**Background**

A consumer toy brand sells to families and nursery schools. It wants children from four years up to learn sequencing without a screen. It needs a floor robot shaped like a crocodile that runs the command tiles laid on its back. A contract maker will build it.

**Goals**

- Run up to eight tiles (35 g together) in order after one press of a start button.
- Supply fifteen tiles: three forward, two backward, three left, three right, and one each for turn about, sleep, swim and fright.
- Drive steps of 150 mm, within 5 mm, in at most 1.5 s. Turn 90 degrees on the spot, within 5 degrees.
- Notice a small loose figure, its food, at the snout. Respond with sound and lit eyes.
- Run four hours on replaceable household cells, drawing at most 3 W with both drives at full load.
- Survive a child's hand: 70 N down on the snout, 70 N on the button, 110 N on the back, a 90 N pull on the tail or the figure, and being pushed along by force.

**Constraints**

- Robot at most 350 x 130 x 100 mm and 650 g with cells.
- Hard floors and play mats with edges up to 2 mm.
- EN 71 and EN 62115. Cells reachable only with a tool.
- Storage for tiles and figure included.
- 60,000 sets a year, at no more than €15 a set ex works.
- The maker is a general toy factory with its own toolroom, plastics moulding, printing, welding and assembly lines. Its regular suppliers cover electronics, pressed and turned metal, wire goods, castings, rubber, film, textiles and packaging.

The designer's answer:

## What the brief turns into

I take 0.55 kg with tiles, or 5.4 N, as the driving load. Coordinates are y forward from the middle of the tile row and z up from the floor.

The hand loads size the shells, neck and axles. At €15 with fifteen tiles, nothing costly may go into a tile, and the two drives must share their parts.

## Eight tiles on one back

| Choice | Taken | Rejected, and why |
|---|---|---|
| Tile row | Eight across the back, 22.5 mm apart: 180 mm | End to end: 8 x 45 = 360 mm, over the length limit. Two rows of four: 90 mm of pockets, two 8.5 mm rims and 11 mm of foot a side make 129 mm even with upright flanks, which leaves nothing under the limit, and the reading order is less plain |
| Reading | Foil in the tile, electrodes on a board | Radio tags: fifteen tags and eight antennas against the cost limit. Bare contacts: dirt and wear |
| Cells | Four AA in one layer | C cells add about 170 g and pass 650 g. Two layers lift deck and head by 15 mm, to 103 mm |
| Driven wheels | Behind the front feet | Behind the rear feet, on the same 150 mm base, they carry only half the weight |
| Third support | Ball castor | A fixed skid can stall a turn |

Each pocket has a notch in its rear edge, so a tile laid face up fits only one way round. The tile is 8.8 mm high and stands 5.7 mm out of its pocket for small fingers.

Under every pocket one electrode sends and four receive. A command's foil couples the sender to one or two receivers, which gives ten codes for eight commands. Foil and board are 2.2 mm apart: 1 mm of deck, 0.2 of film and 1 of tile plate. The 12 x 8 mm sender then couples with about 1 pF (8.85 pF/m x 2.8 x 96 mm² / 2.2 mm). This is small, so the reading controller sits on the same board.

## Turning on the spot

The centre of mass is estimated at y = 22. With the wheels at y = 72 and the castor at y = -78, the wheels carry 100/150 of the weight, 3.6 N. At a friction of 0.8 the tyres pull 2.9 N.

- A fixed skid on a mat (friction 0.4) would resist with 0.4 x 1.8 N x 150 mm = 108 N mm. The tyres give 2.9 N x 35.5 mm = 103 N mm. A 12 mm rolling ball removes nearly all of this load.
- To climb a 2 mm edge the ball needs about 1.12 x 1.8 = 2.0 N, which the tyres can give.

## The two drives

| Per wheel | Value |
|---|---|
| Torque at which the tyre slips | 2.9 N / 2 x 20 mm = 29 mN m |
| Available | 0.7 mN m x 120 x 0.42 = 35 mN m |
| Speed | 7,200 rpm / 120 = 60 rpm, or 126 mm/s on a 40 mm tyre |

The motor is a 130 can. A worm on 24 teeth, then 12:30 and 18:36, give 120 to 1 in three stages. Spur gears alone would need six stages at up to 2.5 to 1 each and wouldn't hold the robot still. The worm lets the two motors lie lengthwise side by side in one split gearbox. Left and right use the same gears, which saves a second set of tools.

This worm can't be driven backwards, so a child who presses the robot down and pushes it could break teeth. The output gear therefore turns loose on its axle. A spring presses it into a toothed dog, with 13 N as the teeth ride over, and the clutch slips near 70 mN m, twice the rated torque.

A disc with 24 vanes on each dog gives 48 edges a turn, one per 2.6 mm of floor. The controller ends moves by this count, so cell voltage doesn't change the step.

With 110 N on the back above the axle each wheel carries about 57 N. Its middle is 5.5 mm outside the bearing, so the 3 mm axle sees 314 N mm / 2.65 mm³ = 118 MPa, under the 180 MPa or so at which even soft C10C yields. A hand 30 mm to one side puts about 103 N on one wheel and 214 MPa in its axle. That calls for drawn wire, which yields near 300 MPa, and is to be tested. With the hand in the middle of the back the castor takes about 55 N. It is rated at 8 kg, and a hand behind about y = -33 passes that. Above the castor or behind it, a hand can put 110 + 5.4 = 115 N on the ball, so a castor rated for at least 12 kg must take its place. It has to fit the same hole, since the power slider and the tail's rib leave no room for a wider one; whether one is sold in that size is to be checked.

## A button in front of the wheels

The button stands on four silicone domes of about 1 N each. Any one of them closes the contact after 0.9 mm, and the button's feet land on the board at 1.2 mm.

The button's middle is 44.5 mm ahead of the axle. From 5.4 x 50 / 44.5 = 6 N the robot tips forward. The chin is 5 mm off the floor and reaches forward to y = 146, past the button. It lands after about 4 degrees and carries the rest.

## Neck and tail

If the body is held and the snout pressed, the neck sees 70 N x 73.5 mm = 5.1 N m. Screws alone would pull on thin walls. The jaw has a tongue clamped between the body shells, with a 40 mm wide hook behind the chest and two heels against it lower down. Over 11.7 mm between hook and heels the force is 440 N, or 3.6 MPa of tension in the 44 x 2.8 mm tongue. The hook pulls 2.4 mm below the tongue's middle, which can add 18 MPa of bending.

A pull on the tail acts 19 mm above its two screws: 90 N and 1.7 N m. Three webs tie the rib that the screws pass through to the stern, and a web ties each boss to the tail's shell.

## Materials and processes

At 60,000 sets a year moulds pay for every plastic piece except the film.

| Pieces | Material | Process and what it asks |
|---|---|---|
| Shells, tail, feet, head, jaw, deck, button, door, switch slider, speaker clamp, gearbox, tiles and their plates, figure | ABS | Injection moulding; mostly 2 or 1.6 mm walls, draft, rounded roots |
| Visor | PC, smoked | Injection moulding |
| Worms, idlers, dogs, wheels | Acetal | Injection moulding; gates away from the teeth |
| Worm wheels, output gears | PA6 | Injection moulding; each runs against acetal |
| Axles | C10C steel | Cold heading; knurls hold dog and wheel |
| Button mat, tyres | Silicone, rubber | Pressed in moulds |
| Cell contacts | DC01 steel, nickel plated | Stamping |
| Command codes | Aluminium, 0.1 mm | Stamping |
| Pocket floors | PET film | Die cutting |
| Springs | Spring steel | Coiling |
| Four circuit boards | FR4 | Etched and placed |

Bought parts are motors, cells, carbon pills for the button, castor, loudspeaker, slide switch, LEDs, photo-interrupters, reed switch, magnet, connectors, pins, screws, the door's nut and washer, and a clear storage box.

The reed switch stands upright in the snout and responds to a magnet shut inside the figure's head. It is about 70 mm from the loudspeaker's own magnet.

## Wiring, assembly and service

No wire crosses a moving joint. Eight wires pass through the neck between fences that keep them clear of the closing shells. The battery has the only 3-way plug, so it can't go into a motor or loudspeaker socket.

Everything builds up from the lower body: castor, contacts, switch and tail, then the closed gearbox, the boards, feet and jaw. The back follows with deck and sensor board, then the head, and last the cells and their door. The shells are screwed from below and can be opened again. The feet are glued.

The battery door hooks in at the rear and closes with a captive M3 screw. Shoulders in the bay keep a reversed cell off its contact.

## Check against the brief

| Target | Verdict |
|---|---|
| 350 x 130 x 100 mm | Met: about 310 x 116 x 88 |
| 650 g | Met by estimate, 500 to 550 g; to be weighed |
| Eight tiles, 35 g; fifteen supplied | Supply met: 3 + 2 + 3 + 3 + 4 = 15. Running eight isn't shown; reading through the deck to be tested |
| 150 mm within 5 mm, in 1.5 s | 57 edges are 149 mm, or 147 after a start between edges, in 1.2 s at 6 V; wheel slip, and the time on run-down cells, to be tested |
| 90 degrees within 5 | 21 edges are 88.7 degrees, but one edge is worth 4.2, and a start between edges could leave 84.5. The controller must therefore slow the motors and stop them at the 22nd edge, for 88.7 to 93.0. This leaves 2 degrees for running on, which is to be tested |
| Figure, sound, eyes | Provided; sensing distance to be tested |
| 3 W | Motors 2 x 0.53 W at the shaft / 0.5 = 2.1 W, electronics 6 V x 0.15 A = 0.9 W: no slack. The 0.25 A allowed for each running motor would make it 3.9 W. Current at full load to be measured; above 0.175 A a motor, the motors or the regulator must change |
| Four hours | 8 Wh at 2 W on a level floor, from about 10 Wh of cells; to be tested |
| Snout 70 N, button 70 N, back 110 N | Missed at the rear of the back, where the castor passes its 8 kg rating; elsewhere not shown. The neck's tongue sees 3.6 + 18 = 22 MPa, against about 40 for ABS, but the chest wall and the notch at the hook's root are to be worked out; shells, the head board's two screws (35 N each under the button), and axles under a hand to one side, to be tested |
| Tail and figure, 90 N | Pull on the tail's screws and bending of their rib to be worked out; both pieces to be tested |
| Pushed by force | Clutch slips near 70 mN m; wear to be tested |
| 2 mm edges | 4 mm clear under the castor's cover; climbing to be tested |
| EN 71, EN 62115 | Door needs a tool, magnet is enclosed; to be tested |
| Storage | Met: one hinged box, 26.6 mm high inside, takes the tiles in one layer beside the 23 mm thick figure |
| €15 | Not costed, which must be done before release; foil codes, shared gears and plain motors serve it |

Three more points stay open. A hard press rocks the robot onto its chin, and the buyer is to be asked whether it may. The vane count is coarse for turns; if they run on by more than 2 degrees, the discs need more vanes. The shells only overlap, so spilled drink can get in: the seams need seals unless the buyer rules spills out.

## A castor too weak

A hand on the rear of the back overloads the castor, and the model that follows still carries the 8 kg one. Release waits for the stronger castor.

design.py (build123d, millimetres) builds the pieces and their assembly, and ends with product, the parts list, where each made piece names the folder of its shop programs. Its other words: bodies: what moves as one, the first standing still; joins: how the copies of a body hold; joints: a tree, each at 0 in the pose drawn; holds_by: the pair that keeps a setting, or hand, or load; flexible: thin and springy; stops: copies that meet at the end of a range; couples: gears, screws, belts and cables; rolls: how it runs on the floor; cables: drawn only; order: each copy with the way it comes from, and how far; show: about six seconds of the product at work; slack: loose by nature, but captive; along: threaded on before the wire is fixed; beside: lies by the product; bends: pressed aside as the other moves; yearly: how many are made in a year; spec: the ratings, loads, sizes and flows of such a product; turn: leaves its place by turning; drives: what moves each axis; tools: tool points with their payload. Part 1 of 3:

FILE: design.py
"""Coding crocodile: a screen-free floor robot that runs the command tiles laid on its back."""
import math
from functools import cache
from itertools import accumulate

from build123d import *


SIDES = (-1, 1)  # left, right; the head points to +y
WALL, THIN, RIB = 2, 1.6, 1.2
DRAFT, PIN_DRAFT, SHUT_DRAFT = 1, 0.6, 3
GAP = 0.1  # between mouldings that only meet
COVE, CORNER, ROOT = 1.5, 0.8, 0.5  # inside radii: of the shells at the neck, where other walls meet, and at the roots of ribs and bosses

# Thread-forming screws: diameter, length, head diameter, head height, pilot, clearance, boss
BIG = dict(d=2.6, length=10, head=4.9, high=2.1, pilot=2.1, clear=3, boss=5.4)
SMALL = dict(d=2.2, length=6.5, head=4.2, high=1.8, pilot=1.75, clear=2.6, boss=4.6)
TOWER_D, TOWER_BORE = 8.8, 5.8  # the shell screws stand at the top of hollow towers

# Body
BELLY_Z, SEAM_Z, DECK_Z = 5, 44, 64  # belly and seam heights
FLOOR_Z = BELLY_Z + WALL
NECK_Y, NECK_LEAN = 101.5, 12
NECK_LAND = 1.1  # the skull's wall ends this thick against the back
RIM_W, RIM_Z, GROOVE_Z, LIP_Z = 8.5, 68.5, 62, 63
PROUD, CUFF_H = 1.1, 1.3  # the green belly laps round the edge of the white back
# Right half outlines from neck to tail: at the seam, round the deck, and round the flat of the belly
SEAM_LINE = [(0, 109), (16, 107), (29, 100.5), (38.5, 91), (44.5, 78), (47, 62), (47, 46), (45, 28), (43.3, 10), (43, -6), (44, -22), (45.2, -38), (45.2, -51), (43.5, -63), (40, -74), (34.5, -84), (25, -93), (12, -98), (0, -99)]
DECK_LINE = [(0, 92), (11, 92), (19.5, 90), (25.5, 83.5), (30, 74), (31, 61), (30.3, 46), (28.5, 28), (27, 10), (27, -6), (28, -22), (29.5, -38), (29.5, -51), (28.5, -63), (27, -73), (23, -84), (16, -90.5), (8, -93), (0, -93.5)]
BELLY_LINE = [(0, 93), (11, 92.5), (21, 90), (28, 84), (32, 74), (34, 61), (35, 46), (35, 28), (35, 10), (35, -6), (35, -22), (35, -38), (34.5, -50), (32, -59), (28, -66), (22.5, -71.5), (15.5, -75), (7.5, -76.5), (0, -77)]
# The last four ribs of the back curl up into the tail: x, y, z from the seam to the deck
TAIL_RIBS = [
    [(33.7, -84.3, 50), (32.7, -86.3, 57), (31.3, -88.3, 62), (29.3, -88.3, 65), (27.8, -87.2, 68.5), (26, -86, 70.5), (23.9, -84.7, 68), (22.5, -83.7, LIP_Z)],
    [(25, -96, 52), (24, -101.5, 60), (22.5, -106, 68), (20.5, -104, 72), (19.3, -99, 73), (18.3, -95, 74), (16.7, -91.7, 69), (15.6, -90, LIP_Z)],
    [(12, -105, 52), (12.3, -115, 62), (12.5, -121, 70), (11, -117, 75.5), (10, -105.5, 76), (9.5, -99.5, 78), (8.4, -94.8, 70), (7.8, -92.5, LIP_Z)],
    [(0, -107, 52), (0, -118, 62), (0, -124.5, 70), (0, -120, 76.3), (0, -106.5, 77), (0, -100.5, 79), (0, -95.4, 70.5), (0, -92.9, LIP_Z)]]
# How ribs bow: share of the way in, share of the way up or down
BILGE = [(0.03, 0.2), (0.12, 0.55), (0.4, 0.92)]
STERN = [(0.16, 0.2), (0.4, 0.55), (0.68, 0.92)]
THROAT = [(0.02, 0.13), (0.1, 0.32), (0.42, 0.62), (0.8, 0.95)]
SKULL = [(0.01, 0.13), (0.03, 0.25), (0.07, 0.37), (0.12, 0.48), (0.19, 0.59), (0.28, 0.7), (0.39, 0.84), (0.6, 0.98)]
TAIL_Y, TAIL_LEAN, TAIL_RIDGE = -78, 40, (36, 3, 0.7)  # the slanted seam between back and tail tip, and the ridge along its top: width, length, height
TAIL_SCREW_X, TAIL_SCREW_Z, TAIL_RIB_Y = 8, 51, -88
TAIL_WEB_T, TAIL_WEB_LEAN = 1, 45  # a web ties each of the tail's bosses to its shell, and leans back clear of deck and rim
BADGE_Y, BADGE_Z, BADGE_H, BADGE_FLOOR, BADGE_BOSS_H = 11.5, 52.5, 1.8, 0.6, 1.4
BADGE, BADGE_PANEL, BADGE_BOSS = (13, 2.6, 6), (11, 1.6, 4.4), (9, 0.7, 2.9)  # half length, half height at the ends and in the middle
HIP_SCALES, CHEEK_SCALES, SPOT_H = [(41.2, -24), (41.8, -30)], [(36, 123), (37.7, 118), (34.3, 117)], 0.5
SHELL_SCREWS = [(s * x, y) for x, y in ((25, 92.5), (37, 28), (36, -57)) for s in SIDES]
TONGUE_W, TONGUE_T, WIRE_WAY = 44, 2.8, (16, 5)  # the jaw's tongue and the way for the wires through the neck
FENCE_X, FENCE_H, FENCE_L = 5.4, 4.6, 9  # fences on gearbox and tongue keep those wires clear of the closing shells
# A hand on the snout pulls the tongue's hook against the chest and presses two heels into it further down
HOOK, HEEL_X, HEEL_W, HEEL_Z = (40, 2.8, 2), 21.5, 3, 28.5

# Deck
POCKETS, POCKET_PITCH, POCKET_DEPTH, POCKET_FLOOR, POCKET_ROUND, POCKET_BEVEL, FILM, FILM_PLAY = 8, 22.5, 3.3, 1, 1, 0.5, 0.2, 0.2
POCKET_Y = [((POCKETS - 1) / 2 - k) * POCKET_PITCH for k in range(POCKETS)]
POCKET_LINE = [(16.3, 9), (22.5, 0), (16.3, -9), (9.3, -9), (6.3, -5.6)]  # right half
DECK_UNDER = DECK_Z - POCKET_DEPTH - POCKET_FLOOR
SCALE_X, SCALE_W, SCALE_L, SCALE_H = (25.2, 33.8), 15, 21.4, 0.9  # two rows of raised scales on each side
DECK_SCREWS = [(s * x, y) for x, y in ((35.2, 62), (31.3, 0), (32.4, -66)) for s in SIDES]
EAR_D, FORK_W, EAR_TOP = 7.6, 11, 62.4  # ears of the sensor board and of the deck, on which the back's lip and bosses sit

# Head
MOUTH_SLOPE, CROWN_SLOPE = 9, 14
BUTTON_Y, CROWN_Z, BUTTON_ROUND, BUTTON_DOME = 116.5, 83.5, 2, (150, 2)  # the dome's radius and rise
CHIN_Z, JAW_BACK = BELLY_Z, NECK_Y + 0.6  # the chin reaches forward past OK and meets the floor under a hard press
MOUTH_LINE = [(0, 186.5), (11, 185), (20, 180.5), (27, 173), (33, 162), (39, 152), (42.7, 141), (42.7, 127), (40, 114), (33, 102), (18, 94), (0, 92.5)]
CROWN_LINE = [(0, 123), (5, 123), (9, 122.5), (12, 121.5), (14, 120.5), (15, 119), (15.5, 117.3), (15.5, 115), (15, 112), (13, 109), (7, 107.5), (0, 107)]
JAW_LINE = [(0, 184), (10.5, 182.5), (18.6, 178.4), (24.9, 171.6), (30.8, 160.8), (37.7, 151.5), (42.7, 141), (43.4, 127), (40.7, 114), (33.5, 101.5), (18, 94), (0, 92.5)]
CHIN_LINE = [(0, 146), (6, 145.5), (11, 144), (15.5, 142), (19.5, 138.5), (23, 134), (25, 128), (25.5, 121), (24, 113), (19, 106), (10, 102), (0, 101)]
# Ribs over snout, ridge, visor and brow: x, y, z from the mouth to the crown
FACE_RIBS = [
    [(0, 186.2, 63), (0, 181, 69.5), (0, 169, 69), (0, 157, 67.5), (0, 150, 72), (0, 144.5, 72), (0, 138, 83.5), (0, 133, 89.5)],
    [(11, 184.7, 63), (10.5, 180, 69), (10, 168, 68.5), (10, 156.5, 67), (10, 149.5, 71.5), (10, 144, 71.5), (9.5, 137.5, 83), (8.5, 133, 89.2)],
    [(19.8, 180.3, 62), (18.3, 176.5, 67.5), (18, 166, 67), (18, 155.5, 65.5), (18.5, 148.5, 70), (18.5, 143, 70.5), (17.5, 137, 81.5), (15.5, 132.5, 88.3)],
    [(26.7, 172.9, 60), (25, 170.5, 64.5), (24.7, 162, 64.5), (25, 153.5, 63.5), (25.5, 146.5, 68), (25.5, 141, 69.3), (24, 135.5, 79), (21, 131, 86.8)],
    [(32.7, 161.9, 57.5), (31.7, 160, 61), (31, 155, 61.7), (31, 149.5, 62.3), (30.8, 143.5, 66), (30.3, 138, 68.7), (28.3, 132.7, 77.3), (24.3, 128.3, 85.3)],
    [(38.7, 151.9, 55), (37.9, 150.5, 58), (37, 147.5, 60.5), (36, 143.5, 63), (35, 138.7, 66.3), (33.5, 134, 69.7), (31, 129, 76.7), (26, 124.7, 84.2)],
    [(42.4, 141, 53.5), (41.7, 140.3, 57), (40.5, 138.5, 60.5), (39.2, 135.5, 64), (37.5, 132, 67), (35.3, 128.5, 70.5), (32.3, 124.5, 76.7), (26.5, 120.7, 83.3)],
    [(42.5, 127, 52), (42, 126.7, 56), (41, 126, 60), (39.6, 124.7, 63.7), (37.8, 123.2, 67.2), (35.5, 121.3, 71), (32.2, 119, 76.7), (26.3, 116.7, 82.6)]]
BUTTON_LINE = [(0, 132), (9, 131.5), (17, 130), (20.3, 128.2), (21.5, 124.5), (21.6, 116), (20.7, 108.5), (19.4, 105), (16.3, 103.4), (9, 102.4), (0, 102)]
VISOR_LINE = [(0, 146.3), (11, 145.8), (21, 144), (28, 141), (31, 137.5), (28.5, 135.6), (21, 135.3), (11, 135.5), (0, 135.5)]
VISOR_SUNK, VISOR_FOOT_Z, VISOR_SCREWS = 0.6, 59, [(s * 12, 152) for s in SIDES]
TEETH, TOOTH_R, TOOTH_L = [(20.1, 180.6), (27, 173.2)], 1.6, 4.5
CHEEK_LINE = [(38.5, 112), (43.2, 122), (45.3, 134), (45.3, 143), (43, 145.7), (39.5, 143), (38, 128)]
CHEEK_H = 13
HEAD_SCREWS = [(s * x, y) for x, y in ((35, 133), (17, 165)) for s in SIDES]
SPIGOT = 1  # the head's bosses sink so far into the jaw's towers
COLLAR_Z, BUTTON_TRAVEL, BUTTON_FLANGE, BUTTON_PLAY, BUTTON_FOOT_X = 72, 1.2, 1.3, 0.3, 5
# OK stands on a mat with a dome under each corner; any one of them closes it before the button's feet land
DOME_X, DOME_Y, DOME_H, DOME_STROKE, DOME_PRELOAD, PILL_D, PILL_T = 13.5, 8, 5.5, 0.9, 0.2, 4, 0.5
DOMES, PILL_Z = [(s * DOME_X, e * DOME_Y) for e in SIDES for s in SIDES], DOME_STROKE + DOME_PRELOAD
MAT, MAT_WINDOW, MAT_T, MAT_PEG_X, MAT_PEG = (39, 27), (15, 20), 1, 16.5, 1.7
REED_AT, REED_D, REED_L = (0, 176.5, 51.5), 2.5, 14  # upright in the snout, level with the figure's head

# Loudspeaker
SPEAKER_D = 28  # outside diameter
SPEAKER_H = 5  # depth over all
SPEAKER_RIM = 2  # width of the gasket on the rim
SPEAKER_RIM_H = 0.6  # gasket thickness
SPEAKER_TRAY = 2.6  # basket depth, rim to floor
SPEAKER_FLOOR = 22  # diameter of the basket's floor
SPEAKER_CUP = 13.5  # magnet cup diameter
SPEAKER_VENT = 2.2  # vents in the floor
SPEAKER_Y, SPEAKER_Z, SPEAKER_SCREW_X, SPEAKER_CLAMP_H = 122, CHIN_Z + WALL + 1, 19, 5.5
SPEAKER_CLAMP_Z = SPEAKER_Z + SPEAKER_RIM_H + 0.5

# Feet
FOOT_Y = {"front": 72, "rear": -53}
FOOT_R, FOOT_Z, FOOT_TAB_W, FOOT_SPLAY = 24.5, 6, 12, 5.5
FOOT_PROFILE = [(22, 0), (34, 0), (46, 0), (53, 1.5), (57.3, 8), (58, 17)]  # x, how far inside the arch
FOOT_ROOT = {"front": (39, 28), "rear": (39, 33)}  # where the hood's walls end, toward the waist and away from it
TOES = {"front": [(38, 96), (44.5, 96), (50.5, 94)], "rear": [(45.5, -28), (49.7, -29.7), (53, -33)]}
HEELS = {"front": (47, 48), "rear": (43, -77)}
TOE_R, TOE_H = 4, 11
FOOT_BAND = (3.5, 0.6)  # the raised band where each foot meets the body: width, height
HULL_X = {"front": 46.6, "rear": 46}  # the belly's rim above each foot

# Drive: worm 1:24, then 12:30 and 18:36, in all 120 to 1
MODULE, PRESSURE, BACKLASH = 0.5, 20, 0.12
WORM_WHEEL, PINION_1, IDLER, PINION_2, OUTPUT, SHIFT = 24, 12, 30, 18, 36, 0.3
WORM_R, WORM_L, LEAD = 3, 9.5, math.pi * MODULE
WHEEL_D, WHEEL_W, WHEEL_X, RIM_D, RIDGE, TYRE_STRETCH = 40, 8, 35.5, 34, (36, 2.6), 0.4
WHEEL_HUB_D, SPOKES, END_PLAY = 6.8, 6, 0.25
AXLE_Y, AXLE_Z, AXLE_D, AXLE_ENDS, AXLE_COLLAR = FOOT_Y["front"], WHEEL_D / 2, 3, (0.15, 37.5), (6.2, 20.7, 21.6)
DOG_SEAT_D, AXLE_KNURLS, HUB_PRESS = 2.2, [(3, 7.5), (32, 37)], 0.02  # dog and wheel are a light fit, and are held by the knurls
PIN_D, PIN_L, PLAY, PRESS = 2, 24, 0.12, 0.06
IDLER_Y = -MODULE * (PINION_2 + OUTPUT) / 2  # from the axle
WORM_Y = IDLER_Y - MODULE * (PINION_1 + IDLER) / 2
MOTOR_X, MOTOR_Y, MOTOR_Z = 11.5, WORM_Y - 8.5, MODULE * WORM_WHEEL / 2 + WORM_R
MOTOR_D, MOTOR_FLATS, MOTOR_L, MOTOR_BOSS, MOTOR_SHAFT_L, MOTOR_TAB_X = 20.1, 15.1, 25, 6.1, 9, 6.6  # 130 can
GEAR_ROOM, HUB_ENDS, HUB_D, STUB_D, FACE_W = (1.6, 21.8), (1.85, 21.5), 4.4, (4.4, 7), 3  # from the middle of the gearbox
GATE_SUNK = 0.6  # gates on hub ends lie in a notch, below the face that runs
OUTPUT_X, CLUTCH_X, CLUTCH_D, CLUTCH_TEETH, CLUTCH_TOOTH_H, SPRING_X = 17, 8, 9.4, 6, 0.6, 13.9
CLUTCH_SPRING = dict(wire=0.7, outer=6.4, active_coils=4.5, free_length=10.7)  # 13 N as the teeth ride over, which is 70 N mm
# A disc on each dog turns with its wheel through a light barrier: 48 edges a turn, 2.6 mm of the floor each
VANES, VANE_R, DISC_X, DISC_T, DOG_HUB_D = 24, (7.8, 10.4), 5.6, 1.2, 6.6
DOG_END = GEAR_ROOM[0] + 1.1  # the dog's hub, whose end bears its gate, stays clear of the middle wall
FORK, FORK_GAP, FORK_BASE, FORK_PINS = (6.4, 4.2, 5.4), 3, 1.6, (5, 2)
ROOF_Y, ROOF_Z = -13, 13.2  # the low front of the gearbox's roof, on which the encoder board lies
BOX_TOP = MOTOR_Z + MOTOR_FLATS / 2 + 0.05 + THIN  # its top over the motors
BOX_FRONT, BOX_BACK, BOX_FLANGE, BEARING_X = VANE_R[1] + 0.6, MOTOR_Y - MOTOR_L - GAP, 2.4, 30
BOX_SCREWS = [(s * 27, y) for y in (-7.5, -52) for s in SIDES]
BOX_MOUNTS = [(s * x, y) for x, y in ((27.3, -35), (14, 16)) for s in SIDES]

# Ball castor
CASTOR_Y, CASTOR_PRESS = -78, 0.1
CASTOR_BALL = 12  # ball diameter
CASTOR_CUP = 18  # cup diameter, for the hole
CASTOR_UP = 9.5  # cup's height into the hole
CASTOR_OUT = 6.5  # from the seat to the ball's lowest point
CASTOR_RIM = 22  # rim diameter
CASTOR_T = 2  # rim thickness
CASTOR_LIP = 2.5  # from the seat to the cup's lower edge

# Supply: four IEC LR6 (AA) cells, 14.5 across at most and 49.2 to 50.5 long, with a pip of 5.5 x 1
CELL_D, CELL_L, CELL_PITCH, CELL_Y, CELL_Z = 14.3, 50.3, 14.9, -20.5, 14.5
CELL_X = [(k - 1.5) * CELL_PITCH for k in range(4)]
BAY_W, BAY_L, BAY_TOP, SLOT_END, SLOT_T, SLOT_LEAN = 60, 53.7, 22, 29.1, 1.3, 0.17
WINDOW = 6.6  # only a pip or a spring passes the shoulders beside it, so that a cell that lies the wrong way round stays 0.5 off its contact
STRIP, CONTACT_Z, CONTACT_H, BRIDGE_W, END_W, PIP_D, PIP_H = 0.4, 7.2, 14.7, 27, 12, 2, 1.2
TAG_W, TAG_ROOT, TAG_L, TAG_BEND, TAG_HOLE = 3, 16.5, 3.5, 75, 1.1  # each contact's tag is bent over on the bay's roof
CELL_SPRING = dict(wire=0.6, outer=5.8, active_coils=3.5, free_length=8.3)  # 4 N on the shortest cell, and unharmed when pressed solid
PLATE_Y = SLOT_END - SLOT_LEAN - STRIP  # from the middle of the bay to the contacts' faces
CELL_SPRING_L = 2 * PLATE_Y - PIP_H - CELL_L
BRIDGES, ENDS = [(0, 1), (-CELL_PITCH, -1), (CELL_PITCH, -1)], [(CELL_X[0], 1), (CELL_X[3], 1)]  # x, which end of the bay
DOOR_W, DOOR_Y, DOOR_R, DOOR_TOE, DOOR_TAB_X, DOOR_TAB_W = 62, (-55.5, 22.5), 3, 2, 18, 8
DOOR_SCREW, DOOR_SCREW_L, DOOR_CUP_D, DOOR_CUP_Z, DOOR_HEAD_Z, DOOR_BEAM_Z, DOOR_RIB_H = (0, 16.5), 6, 9, 13.7, 11.8, 12, 4
DOOR_ROOT = 0.4  # the radius at the roots of its ribs, and the room that the belly leaves round them
NUT_AF, NUT_H = 5.5, 2.4  # ISO 4032 M3; the gearbox shuts its pocket
KEEPER_D, KEEPER_T = 6, 0.5  # the washer that keeps the screw in the open door
SWITCH_AT, SWITCH_EARS, SWITCH_TRAVEL, OVERTRAVEL, LEVER, KNOB = (0, -61.5, 13.5), 11.5, 4, 0.4, (4, 3, 5), (5, 4)

# Boards; sockets and plugs are JST PH, 2 mm pitch
BOARD_T, PH_PITCH, PH_HOLE = 1.6, 2, 0.8
MAIN_AT, MAIN_SIZE = (0, -22, 30), (58, 52)
MAIN_HOLES = [(s * 25, e * 22) for e in SIDES for s in SIDES]
# The battery has the only 3-way plug, with its middle way empty, so that no other lead fits its socket
MAIN_PORTS = {"J1": (3, 24.5, 10, 90), "J2": (2, -13, 21.5, 0), "J3": (2, 13, 21.5, 0), "J4": (2, 0, 21.5, 0), "J5": (6, -24.5, 5, 90), "J6": (4, 0, -21.5, 180), "J7": (5, -24.5, -10, 90)}  # ways, x, y, angle
SENSOR_SIZE, SENSOR_PORT = (46, 180), (4, -4, -POCKET_PITCH, 180)
SEND, RECEIVE, RECEIVE_X, PAD_Y = (12, 8), (4.4, 8), (-15.6, -10.6, 10.6, 15.6), 1  # the electrodes under each pocket
ENCODER_SIZE, ENCODER_PORT, ENCODER_SCREWS = (36, 21), (5, 13, 0, 90), [(0, e * 7) for e in SIDES]
HEAD_BOARD_Z, HEAD_BOARD_SIZE, HEAD_BOARD_Y, HEAD_BOARD_SCREW_X = 59.4, (63, 39), 6, 28.3  # y from the button's middle
HEAD_PORTS = {"J1": (6, 0, 0, 0), "J2": (2, 0, 19, 0)}
LED_AT, LED_LEADS = [(s * 12, 21) for s in SIDES], 2.54

# Tiles and figure
TILE_PLAY, TILE_H, TILE_STEP, TILE_RIM, TILE_SKIN, PLATE_T, TILE_CELLS = 0.45, 8, 0.4, 1.2, 1.1, 1, [(-19.4, -11), (-10, 10), (11, 19.4)]
# Each tile hides a foil that couples the sending electrode to these of the four that receive
CODES = {"Forward": [1], "Backward": [2], "Left": [0], "Right": [3], "About": [1, 2], "Sleep": [0, 1], "Swim": [2, 3], "Fright": [0, 3]}
FOIL, FOIL_SPINE, FOIL_INSET = 0.1, (5.4, 6.4), 2.5
FIGURE_T, FIGURE_FRONT, FIGURE_SCREW, MAGNET_AT, MAGNET = 12.5, 10.5, (-2.5, 29.5), (6.5, 43, 1.2), (10, 10)  # the magnet stands upright in its head
FIGURE_LUMPS = [(5, 37, 17.5, 13.5, 69), (-3, 19, 17, 9.5, 68), (6.7, 15, 11, 10, 70), (-13.5, 11.5, 6.5, 5.5, 60), (0, -2.2, 23.6, 12.2, 0)]  # head, neck, curl, paw, mound: x, y, half length, radius, angle
PEBBLES, PEBBLE, PEBBLE_H = [(-14.5, 2.6), (-7.5, 4), (0, 4.8), (7.5, 4), (14.5, 2.6)], (2.6, 1.4), 0.5  # on both sides of its mound
CASE_AT, CASE_TURN, CASE_SIZE, CASE_R, CASE_T = (-123, 15), 2.5, (118, 178, 29), 20, 1.2
FIGURE_AT, FIGURE_TURN = (-156, 15.5), -12
# How the tiles lie in the case: x, y, angle, and 0 face up, 180 face down or 90 on edge
ARROW_TILES = [(-138, 88.5, 5, 180), (-95, 90.5, -3, 0), (-119, 60, 117, 0), (-99, 42.5, 78, 180), (-82, 37.5, -102, 0), (-119, 24.5, -53, 0), (-82.5, -3, -63, 0), (-133, 5, -12, 90), (-156.5, -14, 119, 0), (-118, -49.5, 192, 0), (-77, -44, 84, 180)]
ACTION_TILES = [(-93, 72.5, 176, 0), (-138, -19, -57, 90), (-120, -20.5, 126, 0), (-100, -19.5, -62, 0)]
COMMANDS = ["Backward", "Forward", "Forward", "Right", "Left", "Right", "Right", "Left", "Backward", "Forward", "Left", "Sleep", "Swim", "Fright", "About"]  # of these tiles in turn


def tan(degrees):
    return math.tan(math.radians(degrees))


def mouth_z(y):
    return SEAM_Z + (y - NECK_Y) * tan(MOUTH_SLOPE)


def crown_z(y):
    return CROWN_Z + (y - BUTTON_Y) * tan(CROWN_SLOPE)


# ---------------------------------------------------------------- Drafted features

def block(x0, x1, y0, y1, z0, z1, draft=PIN_DRAFT):
    """A block that has its size at z0 and narrows toward z1."""
    (x0, x1), (y0, y1) = sorted((x0, x1)), sorted((y0, y1))
    ends = ((z0, 0), (z1, abs(z1 - z0) * tan(draft)))
    return Solid.make_loft([Wire.make_polygon([(x0 + d, y0 + d, z), (x1 - d, y0 + d, z), (x1 - d, y1 - d, z), (x0 + d, y1 - d, z)]) for z, d in ends], ruled=True)


def post(x, y, z0, z1, d, draft=PIN_DRAFT):
    """A round post that has the diameter d at z0 and narrows toward z1."""
    base, high = Plane((x, y, z0), z_dir=(0, 0, z1 - z0)), abs(z1 - z0)
    return Solid.make_cone(d / 2, d / 2 - high * tan(draft), high, base) if draft else Solid.make_cylinder(d / 2, high, base)


def rounded(shape, radius, mouth):
    """The shape with all its edges rounded, but for those of its end at the height mouth."""
    with BuildPart() as body:
        add(shape)
        fillet(body.edges() - body.edges().filter_by(Plane.XY.offset(mouth)).filter_by_position(Axis.Z, mouth - 0.01, mouth + 0.01), radius)
    return body.part


def nearest(edges, *points):
    """The edge that passes each of these points."""
    return [edges.sort_by_distance(point)[0] for point in points]


def rod(start, way, d, length):
    return Solid.make_cylinder(d / 2, length, Plane(start, z_dir=way))


def slab(corners, x0=-80, x1=80):
    """An outline of y, z corners, drawn out along x."""
    return Solid.extrude(Face(Wire.make_polygon([(x0, y, z) for y, z in corners])), Vector(x1 - x0, 0, 0))


def beyond(y, lean, way):
    """All that lies ahead of (way 1) or behind (-1) a plane that crosses the seam at y and leans back."""
    low, high = ((y - (z - SEAM_Z) * tan(lean), z) for z in (-10, 110))
    return slab([low, high, (way * 260, high[1]), (way * 260, low[1])])


def boss(x, y, top, floor, screw):
    """A drafted boss for this screw, with a rounded root on a flat floor."""
    r = screw["boss"] / 2
    foot = r + (top - floor) * tan(DRAFT)
    with BuildPart() as stud:
        with BuildSketch(Plane.XZ) as section:
            Polygon((0, top), (0, floor - ROOT), (foot + 2 * ROOT, floor - ROOT), (foot + 2 * ROOT, floor), (foot, floor), (r, top), align=None)
            fillet(section.vertices().sort_by_distance((foot, floor, 0))[0], ROOT)
        revolve(axis=Axis.Z)
    return Pos(x, y) * stud.part


def pilot(x, y, z, way, screw, depth=None):
    """The hole for a thread-forming screw in a boss that ends at z."""
    return post(x, y, z - way * 0.5, z + way * (depth or screw["length"] - 0.8), screw["pilot"] + GAP)


def both_sides(*points):
    """These points, left and right."""
    return [(side * x, y, z) for x, y, z in points for side in SIDES]


def whole(half):
    """Corners of a right half and their mirror images."""
    return [*half, *((-x, y) for x, y in half[::-1])]


# ---------------------------------------------------------------- Sculpted skins

def relaxed(points):
    """Points along the smooth curve that runs from the first of points to the last, close by the others."""
    p = [points[0] * 2 - points[1], *points, points[-1] * 2 - points[-2]]
    return [v for a, b, c, d in zip(p, p[1:], p[2:], p[3:]) for v in ((a + b * 4 + c) / 6, (a + (b + c) * 23 + d) / 48)] + [p[-2]]


def rib(start, end, shares):
    a, b = Vector(start), Vector(end)
    return [a, *(Vector(a.X + (b.X - a.X) * f, a.Y + (b.Y - a.Y) * f, a.Z + (b.Z - a.Z) * g) for f, g in shares), b]


def flipped(p):
    return Vector(-p.X, p.Y, p.Z)


def spacing(rings):
    return [0, *accumulate(sum((r[i + 1] - r[i]).length for r in rings) / len(rings) for i in range(len(rings[0]) - 1))]


def loop(half, spots):
    """A smooth closed outline through a right half that starts and ends on x = 0."""
    ways = [Vector(half[1].X / spots[1], 0, 0), Vector(-half[-2].X / (spots[-1] - spots[-2]), 0, 0)]
    right = Edge.make_spline(list(half), ways, parameters=spots, scale=False)
    left = Edge.make_spline([flipped(p) for p in half[::-1]], ways[::-1], parameters=[spots[-1] - s for s in spots[::-1]], scale=False)
    return Wire([right, left])


def skin(ribs, inset=0, mirrored=True):
    """A smooth solid over ribs that run from a flat rim to a flat cap. With inset it lies so far inside, and runs past the rim."""
    net = [[Vector(p) for p in ring] for ring in zip(*ribs)]
    spots = spacing(net)
    if inset:
        rim, cap = [(r[len(r) // 2] - r[0]).cross(r[-1] - r[0]).normalized() for r in (net[0], net[-1])]
        hand, inner = math.copysign(1, rim.dot(net[-1][0] - net[0][0])), []
        for k, r in enumerate(net):
            row = [flipped(r[1]), *r, flipped(r[-2])] if mirrored else [r[0] * 2 - r[1], *r, r[-1] * 2 - r[-2]]
            along = [(p - a).normalized() + (b - p).normalized() for a, p, b in zip(row, r, row[2:])]
            legs = [[t.cross(q - p).normalized() for t, p, q in zip(along, net[j], net[j + 1])] for j in (max(k - 1, 0), min(k, len(net) - 2))]
            inner.append([p - (m + n).normalized() * (inset * hand / math.sqrt((m + n).length / 2)) for p, m, n in zip(r, *legs)])
        inner[0] = [p - (q - p) * ((rim.dot(p - net[0][0]) + hand) / rim.dot(q - p)) for p, q in zip(*inner[:2])]
        inner[-1] = [p - cap * (cap.dot(p - net[-1][0]) + inset * hand) for p in inner[-1]]
        net = inner
    rings = list(zip(*map(relaxed, zip(*net))))
    if mirrored:
        return Solid.make_loft([loop(r, spots) for r in rings])
    return Solid.make_loft([Wire([Edge.make_spline(list(r), parameters=spots), Edge.make_line(r[-1], r[0])]) for r in rings])


def grown(half, by, z=0):
    """The points of a right half outline, moved outward, at the height z."""
    p = [Vector(x, y, z) for x, y in half]
    p = [flipped(p[1]), *p, flipped(p[-2])]
    return [b + Vector(0, 0, 1).cross((b - a).normalized() + (c - b).normalized()).normalized() * by for a, b, c in zip(p, p[1:], p[2:])]


def upright(half, z0, z1, by=0, draft=PIN_DRAFT):
    """A drafted prism on a smooth outline, which is grown by so much at z0 and narrows toward z1."""
    spots = spacing([grown(half, 0)])
    return Solid.make_loft([loop(grown(half, by, z0), spots), loop(grown(half, by - abs(z1 - z0) * tan(draft), z1), spots)], ruled=True)


@cache
def back_skin(inset=0):
    ribs = []
    for seam, deck in zip(SEAM_LINE[:-len(TAIL_RIBS)], DECK_LINE):
        span = Vector(seam) - Vector(deck)
        flank = span.length - RIM_W
        steps = [(RIM_W + flank, SEAM_Z), (RIM_W + flank - 0.3, 50), (RIM_W + 0.75 * flank, 58), (RIM_W + 0.3 * flank, GROOVE_Z), (RIM_W, GROOVE_Z + 0.5),
                 (RIM_W - 1, RIM_Z - 1.5), (RIM_W / 2, RIM_Z), (1, RIM_Z - 1.5), (-0.6, LIP_Z)]  # flank, shoulder, groove, rim, lip
        ribs.append([Vector(*deck, z) + span.normalized() * out for out, z in steps])
    return skin(ribs + [[(*seam, SEAM_Z), *r] for seam, r in zip(SEAM_LINE[-len(TAIL_RIBS):], TAIL_RIBS)], inset)


@cache
def belly_skin(inset=0):
    ribs, hip, stern = [], SEAM_LINE[-6][1], SEAM_LINE[-1][1]
    for seam, belly in zip(grown(SEAM_LINE, PROUD, SEAM_Z + CUFF_H), BELLY_LINE):
        aft = min(max((seam.Y - hip) / (stern - hip), 0), 1)
        ribs.append(rib(seam, (*belly, BELLY_Z), [(f + (s - f) * aft, g) for (f, g), (s, _) in zip(BILGE, STERN)]))
    return skin(ribs, inset)


@cache
def head_skin(inset=0):
    ends = [((*a, mouth_z(a[1])), (*b, crown_z(b[1]))) for a, b in zip(MOUTH_LINE, CROWN_LINE)]
    return skin([[a, *r, b] for (a, b), r in zip(ends, FACE_RIBS)] + [rib(a, b, SKULL) for a, b in ends[len(FACE_RIBS):]], inset)


@cache
def jaw_skin(inset=0):
    return skin([rib((*a, mouth_z(a[1])), (*b, CHIN_Z), THROAT) for a, b in zip(JAW_LINE, CHIN_LINE)], inset)


def button_skin(inset=0, below=0):
    """A prism under a shallow dome that leans with the crown; it runs on so far below the button's rim."""
    radius, rise = BUTTON_DOME
    crown = Pos(0, BUTTON_Y, CROWN_Z) * Rot(CROWN_SLOPE, 0, 0) * Pos(0, 0, rise - radius) * Rot(0, 90, 0)
    with BuildPart() as cap:
        add(upright(BUTTON_LINE, COLLAR_Z - THIN - below, CROWN_Z + 10, below * tan(PIN_DRAFT) - BUTTON_PLAY - inset))
        add(crown * Solid.make_sphere(radius - inset), mode=Mode.INTERSECT)
        fillet(cap.faces().filter_by(GeomType.SPHERE).edges(), CORNER if inset else BUTTON_ROUND)
    return cap.part


@cache
def foot_skin(which, inset=0):
    """The hood of a right foot: an arch over the hip, on legs that run on below the floor."""
    hip = SEAM_Z - FOOT_R
    legs = [[[(x, way * (FOOT_R - d + (hip - z) * tan(FOOT_SPLAY)), z) for x, d in FOOT_PROFILE] for z in (-4, 5, 14)] for way in (1, -1)]
    arch = [[(x, (FOOT_R - d) * math.cos(math.radians(a)), hip + (FOOT_R - d) * math.sin(math.radians(a))) for x, d in FOOT_PROFILE] for a in range(10, 180, 20)]
    return skin([[(x - (z - FOOT_Z) * tan(1.5), y + FOOT_Y[which], z) for x, y, z in r] for r in legs[0] + arch + legs[1][::-1]], inset, mirrored=False)


def spots_on(grown_skin, places, z0, z1):
    """Small raised scales on a steep face, left and right."""
    with BuildPart() as spots:
        for x, y in places:
            for side in SIDES:
                add(Pos(side * x, y) * Solid.make_loft([Wire.make_polygon([(w, 0, z), (0, 2 * w, z), (-w, 0, z), (0, -2 * w, z)]) for w, z in ((1.3, z0), (0.9, z1))], ruled=True))
        add(grown_skin, mode=Mode.INTERSECT)
    return spots.part


# ---------------------------------------------------------------- Body

def badge_prism(size, side, taper):
    length, end, middle = size
    corners = [(-length, end), (0, middle), (length, end), (length, -end), (0, -middle), (-length, -end)]
    return Solid.make_loft([Wire.make_polygon([(side * x, BADGE_Y + y * f, BADGE_Z + z * f) for y, z in corners]) for x, f in ((36, 1 + taper), (50, 1 - taper))], ruled=True)


def deck_opening():
    return upright(DECK_LINE, DECK_UNDER - 2, RIM_Z + 2, 0.15, -DRAFT)


def wire_way():
    return block(-WIRE_WAY[0] / 2, WIRE_WAY[0] / 2, NECK_Y - 5, NECK_Y + 3, SEAM_Z - 1, SEAM_Z + WIRE_WAY[1], SHUT_DRAFT)


def rear_lip(by=0):
    """The lip behind the deck stays with the back."""
    return upright(DECK_LINE, SEAM_Z + 10, RIM_Z + 2, 4.5 + by)


def under_lip():
    return upright(DECK_LINE, SEAM_Z + 9, EAR_TOP + GAP, 5.5)


def make_upper_body():
    seat = EAR_TOP
    with BuildPart() as room:
        add([back_skin(WALL), under_lip()])
        add(beyond(NECK_Y - WALL, NECK_LEAN, 1), mode=Mode.SUBTRACT)
        add(upright(DECK_LINE, seat, RIM_Z + 4, 3.1, -DRAFT) & block(-25, 25, TAIL_Y - 30, TAIL_Y - 6, seat - 1, CROWN_Z, -DRAFT), mode=Mode.SUBTRACT)
        add([post(x, y, SEAM_Z, RIM_Z + 2, BIG["boss"], -PIN_DRAFT) for x, y in SHELL_SCREWS], mode=Mode.SUBTRACT)  # bosses
        add([post(x, y, seat, RIM_Z + 2, SMALL["boss"] + 1.4, -PIN_DRAFT) for x, y in DECK_SCREWS], mode=Mode.SUBTRACT)
    with BuildPart() as badges:
        add([badge_prism(BADGE, side, 0.05) for side in SIDES])
        add(back_skin(-BADGE_H), mode=Mode.INTERSECT)
    with BuildPart() as panels:
        add([badge_prism(BADGE_PANEL, side, -0.06).moved(Pos(side, 0, 0)) for side in SIDES])
        add(back_skin(-BADGE_FLOOR), mode=Mode.SUBTRACT)
    with BuildPart() as bosses:
        add([badge_prism(BADGE_BOSS, side, 0.08) for side in SIDES])
        add(back_skin(-BADGE_BOSS_H), mode=Mode.INTERSECT)
    with BuildPart() as ridge:
        width, length, high = TAIL_RIDGE
        add(block(-width / 2, width / 2, TAIL_Y - 40, TAIL_Y - 18, DECK_Z, CROWN_Z, 10) & beyond(TAIL_Y + length, TAIL_LEAN, -1))
        add(back_skin(-high), mode=Mode.INTERSECT)
    with BuildPart() as back:
        add(back_skin())
        add([*badges.solids(), *spots_on(back_skin(-SPOT_H), HIP_SCALES, 48, 66).solids()])
        add(panels.solids(), mode=Mode.SUBTRACT)
        add([*bosses.solids(), *ridge.solids()])
        add([beyond(NECK_Y, NECK_LEAN, 1), beyond(TAIL_Y, TAIL_LEAN, -1) - rear_lip()], mode=Mode.SUBTRACT)
        add(room.part, mode=Mode.SUBTRACT)
        add([deck_opening(), wire_way(), beyond(NECK_Y - 0.3, DRAFT, 1)], mode=Mode.SUBTRACT)
        add([post(x, y, seat + 1, DECK_UNDER + GAP, SMALL["boss"] - 0.4, 0) for x, y in DECK_SCREWS])  # spigots for the deck's ears
        add([pilot(x, y, SEAM_Z, 1, BIG, 19 if y > AXLE_Y else 15) for x, y in SHELL_SCREWS] + [pilot(x, y, DECK_UNDER, 1, SMALL) for x, y in DECK_SCREWS], mode=Mode.SUBTRACT)
    return back.part


def tail_sole(way, by=0):
    """All below (way -1) or above (1) the tail tip's lower edge, which rises to the rear."""
    ends = [(TAIL_Y - back, SEAM_Z + by + back * tan(SHUT_DRAFT)) for back in (-2, 70)]
    return slab(ends + [(y, SEAM_Z + way * 12) for y, _ in ends[::-1]])


def tail_web(side):
    x, top = side * TAIL_SCREW_X, TAIL_SCREW_Z + BIG["boss"] / 2
    with BuildPart() as web:
        add(Plane.XZ.offset(-TAIL_RIB_Y) * block(x - TAIL_WEB_T / 2, x + TAIL_WEB_T / 2, top - 1, CROWN_Z, 0, 40, -PIN_DRAFT))
        add(beyond(TAIL_RIB_Y - 1 + (top - SEAM_Z) * tan(TAIL_WEB_LEAN), TAIL_WEB_LEAN, 1), mode=Mode.SUBTRACT)
    return web.part


def make_tail_tip():
    along = Plane((0, TAIL_RIB_Y, TAIL_SCREW_Z), x_dir=(1, 0, 0), z_dir=(0, -1, 0))
    with BuildPart() as room:
        add([back_skin(WALL), rear_lip(2 * GAP)])
        add([along * post(side * TAIL_SCREW_X, 0, 0, 22, BIG["boss"], -PIN_DRAFT) for side in SIDES], mode=Mode.SUBTRACT)  # bosses
        add([tail_web(side) for side in SIDES], mode=Mode.SUBTRACT)
        roots = (TAIL_RIBS[-1][1][1:], (TAIL_RIB_Y - BIG["length"], TAIL_SCREW_Z + BIG["boss"] / 2))
        fillet(nearest(room.edges(), *((side * TAIL_SCREW_X + e * TAIL_WEB_T, y, z) for side in SIDES for e in SIDES for y, z in roots)), ROOT)
    with BuildPart() as tail:
        add(back_skin())
        add([beyond(TAIL_Y - 1.5 * GAP, TAIL_LEAN, 1), tail_sole(-1, 2 * GAP)], mode=Mode.SUBTRACT)
        add(room.part, mode=Mode.SUBTRACT)
        add([along * pilot(side * TAIL_SCREW_X, 0, 0, 1, BIG, 13) for side in SIDES], mode=Mode.SUBTRACT)
    return tail.part


def tower_top(y):
    """The front towers stop under the jaw's tongue."""
    return SEAM_Z - TONGUE_T * (y > AXLE_Y)


def wheel_arch(side):
    r, top, inside = WHEEL_D / 2 + 1.3, AXLE_Z + 17, WHEEL_X - WHEEL_W / 2 + 0.4
    with BuildPart() as arch:
        with BuildSketch(Plane.YZ):
            with Locations((AXLE_Y, AXLE_Z)):
                Circle(r)
                Trapezoid(2 * r + 2 * AXLE_Z * tan(SHUT_DRAFT), AXLE_Z + 1, 90 - SHUT_DRAFT, align=(Align.CENTER, Align.MAX))
        extrude(amount=side * 60)
        add(block(side * inside, side * 58, AXLE_Y - 30, AXLE_Y + 30, top, -5, -SHUT_DRAFT), mode=Mode.INTERSECT)
    return arch.part


def rebate(by=GAP):
    """The step in the belly's rim that the back stands in."""
    return upright(SEAM_LINE, SEAM_Z, SEAM_Z + 3, by, -DRAFT)


def rim_notches():
    """Where the feet's tabs and the jaw's tongue cross the rim, and where the tail tip sits on it."""
    feet = [block(side * 41, side * 52, y - FOOT_TAB_W / 2 - GAP, y + FOOT_TAB_W / 2 + GAP, SEAM_Z - WALL, SEAM_Z + 3, -SHUT_DRAFT) for y in FOOT_Y.values() for side in SIDES]
    tongue = block(-TONGUE_W / 2 - 0.2, TONGUE_W / 2 + 0.2, NECK_Y - 4, NECK_Y + 3, SEAM_Z - TONGUE_T, SEAM_Z + 3, -SHUT_DRAFT)
    scar = block(34, 37.8, TAIL_Y - 3, TAIL_Y + 0.5, SEAM_Z - 0.6, SEAM_Z + 2, 0)  # room for the tail's gate
    return [*feet, tongue, scar, tail_sole(1, 0.05), block(-60, 60, NECK_Y - 3, NECK_Y + 9, SEAM_Z, SEAM_Z + 3, -SHUT_DRAFT)]


def door_outline(by=0):
    with BuildSketch() as outline:
        with Locations((0, sum(DOOR_Y) / 2)):
            RectangleRounded(DOOR_W + 2 * by, DOOR_Y[1] - DOOR_Y[0] + 2 * by, DOOR_R + by)
    return outline.sketch


def door_beam(by=0, rise=0):
    """The cup round the door's screw, and the beam that runs from it to both front corners."""
    y, half = DOOR_SCREW[1], DOOR_W / 2 - 2 + by
    beam = block(-half, half, y - THIN / 2 - by, y + THIN / 2 + by, BELLY_Z + 1, DOOR_BEAM_Z + rise + min(by, 0.3))
    return [post(*DOOR_SCREW, BELLY_Z + 1, DOOR_CUP_Z + rise, DOOR_CUP_D + 2 * by, DRAFT), rounded(beam, ROOT + rise, BELLY_Z + 1) if by else beam]


def tab_holes():
    half = DOOR_TAB_W / 2 + 0.3
    return [block(side * DOOR_TAB_X - half, side * DOOR_TAB_X + half, DOOR_Y[0] - 0.2, DOOR_Y[0] + THIN + DOOR_TOE + 0.2, FLOOR_Z - 1, FLOOR_Z + WALL + 0.5, -SHUT_DRAFT) for side in SIDES]


def plus_end(k):
    """The end of the bay toward which this cell's pip points."""
    return SIDES[k % 2]


def battery_bay():
    """The room for the cells, with slots for the contacts behind its end walls, slits for their tags, and plus and minus sunk in its roof."""
    back = SLOT_END - SLOT_LEAN
    with BuildPart() as bay:
        add(rounded(block(-BAY_W / 2, BAY_W / 2, CELL_Y - BAY_L / 2, CELL_Y + BAY_L / 2, FLOOR_Z - 1, BAY_TOP), CORNER, FLOOR_Z - 1))
        add([block(x + (CELL_PITCH - RIB) / 2, x + (CELL_PITCH + RIB) / 2, CELL_Y - BAY_L, CELL_Y + BAY_L, CELL_Z + 3, BAY_TOP + 1, -DRAFT) for x in CELL_X[:-1]], mode=Mode.SUBTRACT)  # ribs between the cells
        fillet(bay.edges(Select.NEW).filter_by_position(Axis.Z, CELL_Z + 4, BAY_TOP + 1), ROOT)
        for places, width in ((BRIDGES, BRIDGE_W), (ENDS, END_W)):
            half = width / 2 + SLOT_LEAN + GAP
            for x, end in places:
                add(block(x - half, x + half, CELL_Y + end * (SLOT_END - SLOT_T), CELL_Y + end * SLOT_END, FLOOR_Z - 1, BAY_TOP))
                add(block(x - TAG_W / 2 - 0.2, x + TAG_W / 2 + 0.2, CELL_Y + end * (back - STRIP - 0.3), CELL_Y + end * back, BAY_TOP - 1, BAY_TOP + 3, 0))
        for k, x in enumerate(CELL_X):
            for end in SIDES:
                plus, y = end == plus_end(k), CELL_Y + end * 18
                add(block(x - WINDOW / 2, x + WINDOW / 2, CELL_Y + end * (BAY_L / 2 - 1), CELL_Y + end * (SLOT_END - 0.6), FLOOR_Z - 1, BAY_TOP))
                add([block(x - w, x + w, y - h, y + h, BAY_TOP - 1, BAY_TOP + 0.4, 0) for w, h in ((3, 0.6), (0.6, 3))[:1 + plus]])
    return bay.part


def bay_housing():
    """The ledge that the door lies against, with the walls round the cells, the door's beam and its nut."""
    ledge, half_w, half_l = FLOOR_Z + WALL, BAY_W / 2 + THIN, SLOT_END + THIN
    with BuildPart() as housing:
        add(block(-half_w, half_w, CELL_Y - half_l, CELL_Y + half_l, FLOOR_Z, BAY_TOP + THIN))
        fillet(housing.edges().group_by(Axis.Z)[-1].sort_by(Axis.X)[::3], CORNER + THIN)
        with BuildSketch(Plane.XY.offset(FLOOR_Z - 1)):
            add(door_outline(0.2 + THIN))
        extrude(amount=WALL + 1, taper=DRAFT)
        fillet(housing.edges(Select.NEW).filter_by_position(Axis.Z, ledge - GAP, ledge + GAP), CORNER)
        add([*door_beam(DOOR_ROOT + THIN, THIN), post(*DOOR_SCREW, DOOR_CUP_Z + THIN + NUT_H + 0.3, DOOR_CUP_Z, NUT_AF + 4, -DRAFT)])
        fillet(nearest(housing.edges(), *((side * BAY_W / 4, DOOR_SCREW[1] + e * WALL, ledge) for side in SIDES for e in SIDES)), ROOT)
        add([hole.moved(Pos(0, -DOOR_TOE)) for hole in tab_holes()], mode=Mode.SUBTRACT)
    return housing.part


def heels(y0, y1, draft):
    """Upright pads where chest and jaw bear on each other."""
    return [block(side * (HEEL_X - HEEL_W / 2), side * (HEEL_X + HEEL_W / 2), y0, y1, SEAM_Z - TONGUE_T, HEEL_Z, draft) for side in SIDES]

def make_lower_body():
    ledge, nut_z, castor_top = FLOOR_Z + WALL, DOOR_CUP_Z + THIN, CASTOR_OUT + CASTOR_UP + 0.3
    with BuildPart() as room:
        add(belly_skin(WALL))
        add(beyond(NECK_Y - WALL, -DRAFT, 1), mode=Mode.SUBTRACT)
        add([block(side * (HEEL_X - THIN / 2), side * (HEEL_X + THIN / 2), SHELL_SCREWS[0][1], NECK_Y, SEAM_Z - TONGUE_T - 0.5, 0, -PIN_DRAFT) for side in SIDES], mode=Mode.SUBTRACT)  # webs behind the heels
        add(bay_housing(), mode=Mode.SUBTRACT)
        add([post(x, y, tower_top(y), 0, TOWER_D, -PIN_DRAFT) for x, y in SHELL_SCREWS], mode=Mode.SUBTRACT)
        chest = NECK_Y - WALL
        fillet(nearest(room.edges(), *both_sides((HEEL_X - 1, chest, HEEL_Z), (HEEL_X / 2, chest, FLOOR_Z + 3))), COVE)
        fillet(nearest(room.edges(), *both_sides((HEEL_X + 1, chest, HEEL_Z), (SHELL_SCREWS[1][0] + 2, chest, HEEL_Z + 2))), CORNER)
        add([boss(x, AXLE_Y + y, AXLE_Z - BOX_FLANGE, FLOOR_Z, BIG) for x, y in BOX_MOUNTS]
            + [boss(MAIN_AT[0] + x, MAIN_AT[1] + y, MAIN_AT[2], BAY_TOP + THIN, SMALL) for x, y in MAIN_HOLES]
            + [boss(SWITCH_AT[0] + side * SWITCH_EARS, SWITCH_AT[1], SWITCH_AT[2], FLOOR_Z, SMALL) for side in SIDES], mode=Mode.SUBTRACT)
        add([rounded(post(0, CASTOR_Y, castor_top + THIN, 0, CASTOR_CUP + 2 * THIN, -DRAFT), CORNER + THIN, 0), post(0, CASTOR_Y, CASTOR_OUT + WALL, 0, CASTOR_RIM + 2 * THIN, -DRAFT)], mode=Mode.SUBTRACT)
    with BuildPart() as tail_rib:
        add(block(-TAIL_SCREW_X - 5, TAIL_SCREW_X + 5, TAIL_RIB_Y + GAP, TAIL_RIB_Y + WALL - GAP, TAIL_SCREW_Z + 4, FLOOR_Z, -PIN_DRAFT))
        add([block(k * (TAIL_SCREW_X + 4) - RIB / 2, k * (TAIL_SCREW_X + 4) + RIB / 2, TAIL_RIB_Y + 1, TAIL_RIB_Y + 7, TAIL_SCREW_Z + 3, FLOOR_Z, -PIN_DRAFT) for k in (-1, 0, 1)])
        add([block(k * (TAIL_SCREW_X + 4) - RIB / 2, k * (TAIL_SCREW_X + 4) + RIB / 2, SEAM_LINE[-1][1], TAIL_RIB_Y + 1, SEAM_Z - 1, FLOOR_Z, -PIN_DRAFT) for k in (-1, 0, 1)])  # webs brace it on the stern
        fillet(nearest(tail_rib.edges(), *((k * (TAIL_SCREW_X + 4) + e * RIB, TAIL_RIB_Y + y, SEAM_Z / 2) for y in (0, WALL) for k in (-1, 0, 1) for e in SIDES if e != k)), ROOT)
        add(belly_skin(WALL / 2) + block(-20, 20, TAIL_RIB_Y - 3, TAIL_RIB_Y + 10, SEAM_Z, DECK_Z, 0), mode=Mode.INTERSECT)
        add([block(side * TAIL_SCREW_X - 1.4, side * TAIL_SCREW_X + 1.4, TAIL_RIB_Y - 2, TAIL_RIB_Y + 4, TAIL_SCREW_Z - 1.4, DECK_Z, -DRAFT) for side in SIDES], mode=Mode.SUBTRACT)
    with BuildPart() as belly:
        add([belly_skin(), post(0, CASTOR_Y, CASTOR_OUT, SEAM_Z / 2, CASTOR_RIM - 0.4, -DRAFT)])
        add(beyond(NECK_Y, -DRAFT, 1), mode=Mode.SUBTRACT)
        add([*heels(NECK_Y - 1, NECK_Y, 0), block(-5, 5, NECK_Y - 1, NECK_Y, SEAM_Z - TONGUE_T, SEAM_Z - TONGUE_T - 2, 0)])  # and a land for the gate
        add(rebate(), mode=Mode.SUBTRACT)
        add(rim_notches(), mode=Mode.SUBTRACT)
        add(room.part, mode=Mode.SUBTRACT)
        add(tail_rib.part)
        add([wheel_arch(side) for side in SIDES], mode=Mode.SUBTRACT)
        with BuildSketch(Plane.XY.offset(FLOOR_Z)):
            add(door_outline(0.2))
        extrude(amount=-WALL - 1, mode=Mode.SUBTRACT)
        add([battery_bay(), *door_beam(DOOR_ROOT), *tab_holes()], mode=Mode.SUBTRACT)
        add(block(-3.5, 3.5, DOOR_Y[1] - 1, DOOR_Y[1] + 0.9, BELLY_Z - 1, FLOOR_Z - 0.4), mode=Mode.SUBTRACT)  # room for the stub of the door's gate
        add([post(0, CASTOR_Y, CASTOR_OUT, 0, CASTOR_RIM + 0.4, 0), rounded(post(0, CASTOR_Y, 0, castor_top, CASTOR_CUP - CASTOR_PRESS, 0), CORNER, 0)], mode=Mode.SUBTRACT)
        with BuildSketch(Plane.XY.offset(nut_z)):
            with Locations(DOOR_SCREW):
                RegularPolygon((NUT_AF + 1.5 * GAP) / 2, 6, major_radius=False)
        extrude(amount=NUT_H + 1, mode=Mode.SUBTRACT)
        slot = (KNOB[0] + SWITCH_TRAVEL) / 2 + OVERTRAVEL
        add([post(*DOOR_SCREW, FLOOR_Z, BAY_TOP, 3.4, 0), block(SWITCH_AT[0] - slot, SWITCH_AT[0] + slot, SWITCH_AT[1] - KNOB[1] / 2 - 0.2, SWITCH_AT[1] + KNOB[1] / 2 + 0.2, 0, ledge, 0)], mode=Mode.SUBTRACT)
        add([post(x, y, tower_top(y) - WALL, 0, TOWER_BORE, -PIN_DRAFT) for x, y in SHELL_SCREWS], mode=Mode.SUBTRACT)
        add([post(x, y, SEAM_Z - 6, SEAM_Z + 1, BIG["clear"], 0) for x, y in SHELL_SCREWS]
            + [pilot(x, AXLE_Y + y, AXLE_Z - BOX_FLANGE, -1, BIG, 10) for x, y in BOX_MOUNTS]
            + [pilot(MAIN_AT[0] + x, MAIN_AT[1] + y, MAIN_AT[2], -1, SMALL, 6.4) for x, y in MAIN_HOLES]
            + [pilot(SWITCH_AT[0] + side * SWITCH_EARS, SWITCH_AT[1], SWITCH_AT[2], -1, SMALL, 6.8) for side in SIDES], mode=Mode.SUBTRACT)
    return belly.part


def pocket_corners(by=0):
    """The corners of a pocket whose sides are moved outward by so much."""
    p = [Vector(corner) for corner in whole(POCKET_LINE)[::-1]]
    normals = [(b - a).normalized().cross(Vector(0, 0, 1)) for a, b in zip(p, p[1:] + p[:1])]
    return [tuple(corner + (m + n) * (by / (1 + m.dot(n))))[:2] for corner, m, n in zip(p, normals[-1:] + normals, normals)]


def pocket_outline(by=0):
    with BuildSketch() as outline:
        Polygon(*pocket_corners(by), align=None)
        fillet(outline.vertices(), POCKET_ROUND)
    return outline.sketch


def make_deck():
    rows = [(0, y) for y in POCKET_Y]
    with BuildPart() as scales:
        with BuildSketch(Plane.XY.offset(DECK_Z - 0.1)) as diamonds:
            inner = [(side * SCALE_X[0], y - POCKET_PITCH / 2) for y in POCKET_Y[:-1] for side in SIDES]
            outer = [(side * SCALE_X[1], y) for y in POCKET_Y[1:-1] for side in SIDES]
            with Locations(*inner, *outer):
                Polygon((SCALE_W / 2, 0), (0, SCALE_L / 2), (-SCALE_W / 2, 0), (0, -SCALE_L / 2), align=None)
            fillet(diamonds.vertices(), 3)
        extrude(amount=SCALE_H + 0.1, taper=40)
    with BuildPart() as coring:
        add(upright(DECK_LINE, DECK_UNDER - 0.3, DECK_Z - THIN, -1.5))
        with BuildSketch(Plane.XY.offset(DECK_UNDER - 1)):
            with Locations(*rows):
                add(pocket_outline(RIB))
        extrude(amount=POCKET_DEPTH + 2, mode=Mode.SUBTRACT)
    with BuildPart() as ears:  # forks round the back's spigots
        with BuildSketch(Plane.XY.offset(DECK_UNDER)):
            with Locations(*[(x - math.copysign(3.2, x), y) for x, y in DECK_SCREWS]):
                RectangleRounded(8.6, FORK_W, 1.5)
            with Locations(*DECK_SCREWS):
                Circle(SMALL["boss"] / 2, mode=Mode.SUBTRACT)
        extrude(amount=EAR_TOP - DECK_UNDER)
    with BuildPart() as bevel:
        for by in (0, POCKET_BEVEL + GAP):
            with BuildSketch(Plane.XY.offset(DECK_Z - POCKET_BEVEL + by)):
                add(pocket_outline(by))
        loft(ruled=True)
    with BuildPart() as deck:
        add(block(-40, 40, -100, 100, DECK_UNDER, DECK_Z, 0))
        add(scales.solids())
        add(upright(DECK_LINE, DECK_UNDER - 1, DECK_Z + 2, 0, DRAFT), mode=Mode.INTERSECT)
        add(ears.solids())
        add(coring.part, mode=Mode.SUBTRACT)
        with BuildSketch(Plane.XY.offset(DECK_Z - POCKET_DEPTH)):
            with Locations(*rows):
                add(pocket_outline())
        extrude(amount=POCKET_DEPTH + 0.2, taper=-2, mode=Mode.SUBTRACT)
        with Locations(*rows):
            add(bevel.part, mode=Mode.SUBTRACT)
    return deck.part


def make_pocket_floor():
    """Self-adhesive coloured film; its numeral and pattern are printed."""
    with BuildPart() as floor:
        add(pocket_outline(-FILM_PLAY))
        extrude(amount=FILM)
    return floor.part


def toe(at, radius, high):
    with BuildPart() as dome:
        with BuildSketch(Plane.XZ):
            with Locations((0, FOOT_Z - 2)):
                Ellipse(radius, high + 2)
            with Locations((0, FOOT_Z - 1)):
                Rectangle(10, 20, align=(Align.MIN, Align.MIN), mode=Mode.INTERSECT)
        revolve(axis=Axis.Z)
    return Pos(at) * Rot(0, 0, 200) * dome.part


def foot_hood(which, inset=0):
    with BuildPart() as hood:
        add(foot_skin(which, inset))
        if not inset:
            add(foot_skin(which, -FOOT_BAND[1]) & block(0, HULL_X[which] + FOOT_BAND[0], -120, 120, 0, SEAM_Z + 5, DRAFT))
        for x, y in (*TOES[which], HEELS[which]):  # toes and heel are cored from behind
            add(toe(Vector(x, y) + Vector(36 - x, FOOT_Y[which] - y).normalized() * 1.2 * inset, TOE_R - 0.6 * inset, TOE_H - 1.5 * inset))
    return hood.part


def foot_trim(which):
    """What is taken off the hood: the belly, and the thin ends of its walls."""
    y, way = FOOT_Y[which], math.copysign(1, FOOT_Y[which])
    near, far = FOOT_ROOT[which]
    return [belly_skin(-GAP), block(0, near, y - way * 40, y + way * 5, 0, SEAM_Z + 5), block(0, far, y, y + way * 40, 0, SEAM_Z + 5)]


def foot_tab(which):
    y = FOOT_Y[which]
    return block(HULL_X[which] - 5, HULL_X[which] + 2, y - FOOT_TAB_W / 2, y + FOOT_TAB_W / 2, SEAM_Z - WALL, SEAM_Z, 0)


@cache
def right_foot(which):
    with BuildPart() as foot:
        add(foot_hood(which))
        add(foot_hood(which, WALL), mode=Mode.SUBTRACT)
        add(block(0, 80, -120, 120, -10, FOOT_Z, 0), mode=Mode.SUBTRACT)
        for cutter in foot_trim(which):
            add(cutter, mode=Mode.SUBTRACT)
        add(foot_tab(which))  # keyed between the shells
    return foot.part


def left_foot(which):
    with BuildPart() as foot:
        add(mirror(right_foot(which), Plane.YZ, mode=Mode.PRIVATE))
    return foot.part


def make_front_right_foot():
    return right_foot("front")


def make_front_left_foot():
    return left_foot("front")


def make_rear_right_foot():
    return right_foot("rear")


def make_rear_left_foot():
    return left_foot("rear")


# ---------------------------------------------------------------- Head

def button_opening():
    return upright(BUTTON_LINE, COLLAR_Z - 1, CROWN_Z + 10, 0, -PIN_DRAFT)


def visor_opening():
    return upright(VISOR_LINE, VISOR_FOOT_Z, CROWN_Z + 10, 0, -PIN_DRAFT)


def head_boss_z(y):
    return mouth_z(y) - SPIGOT
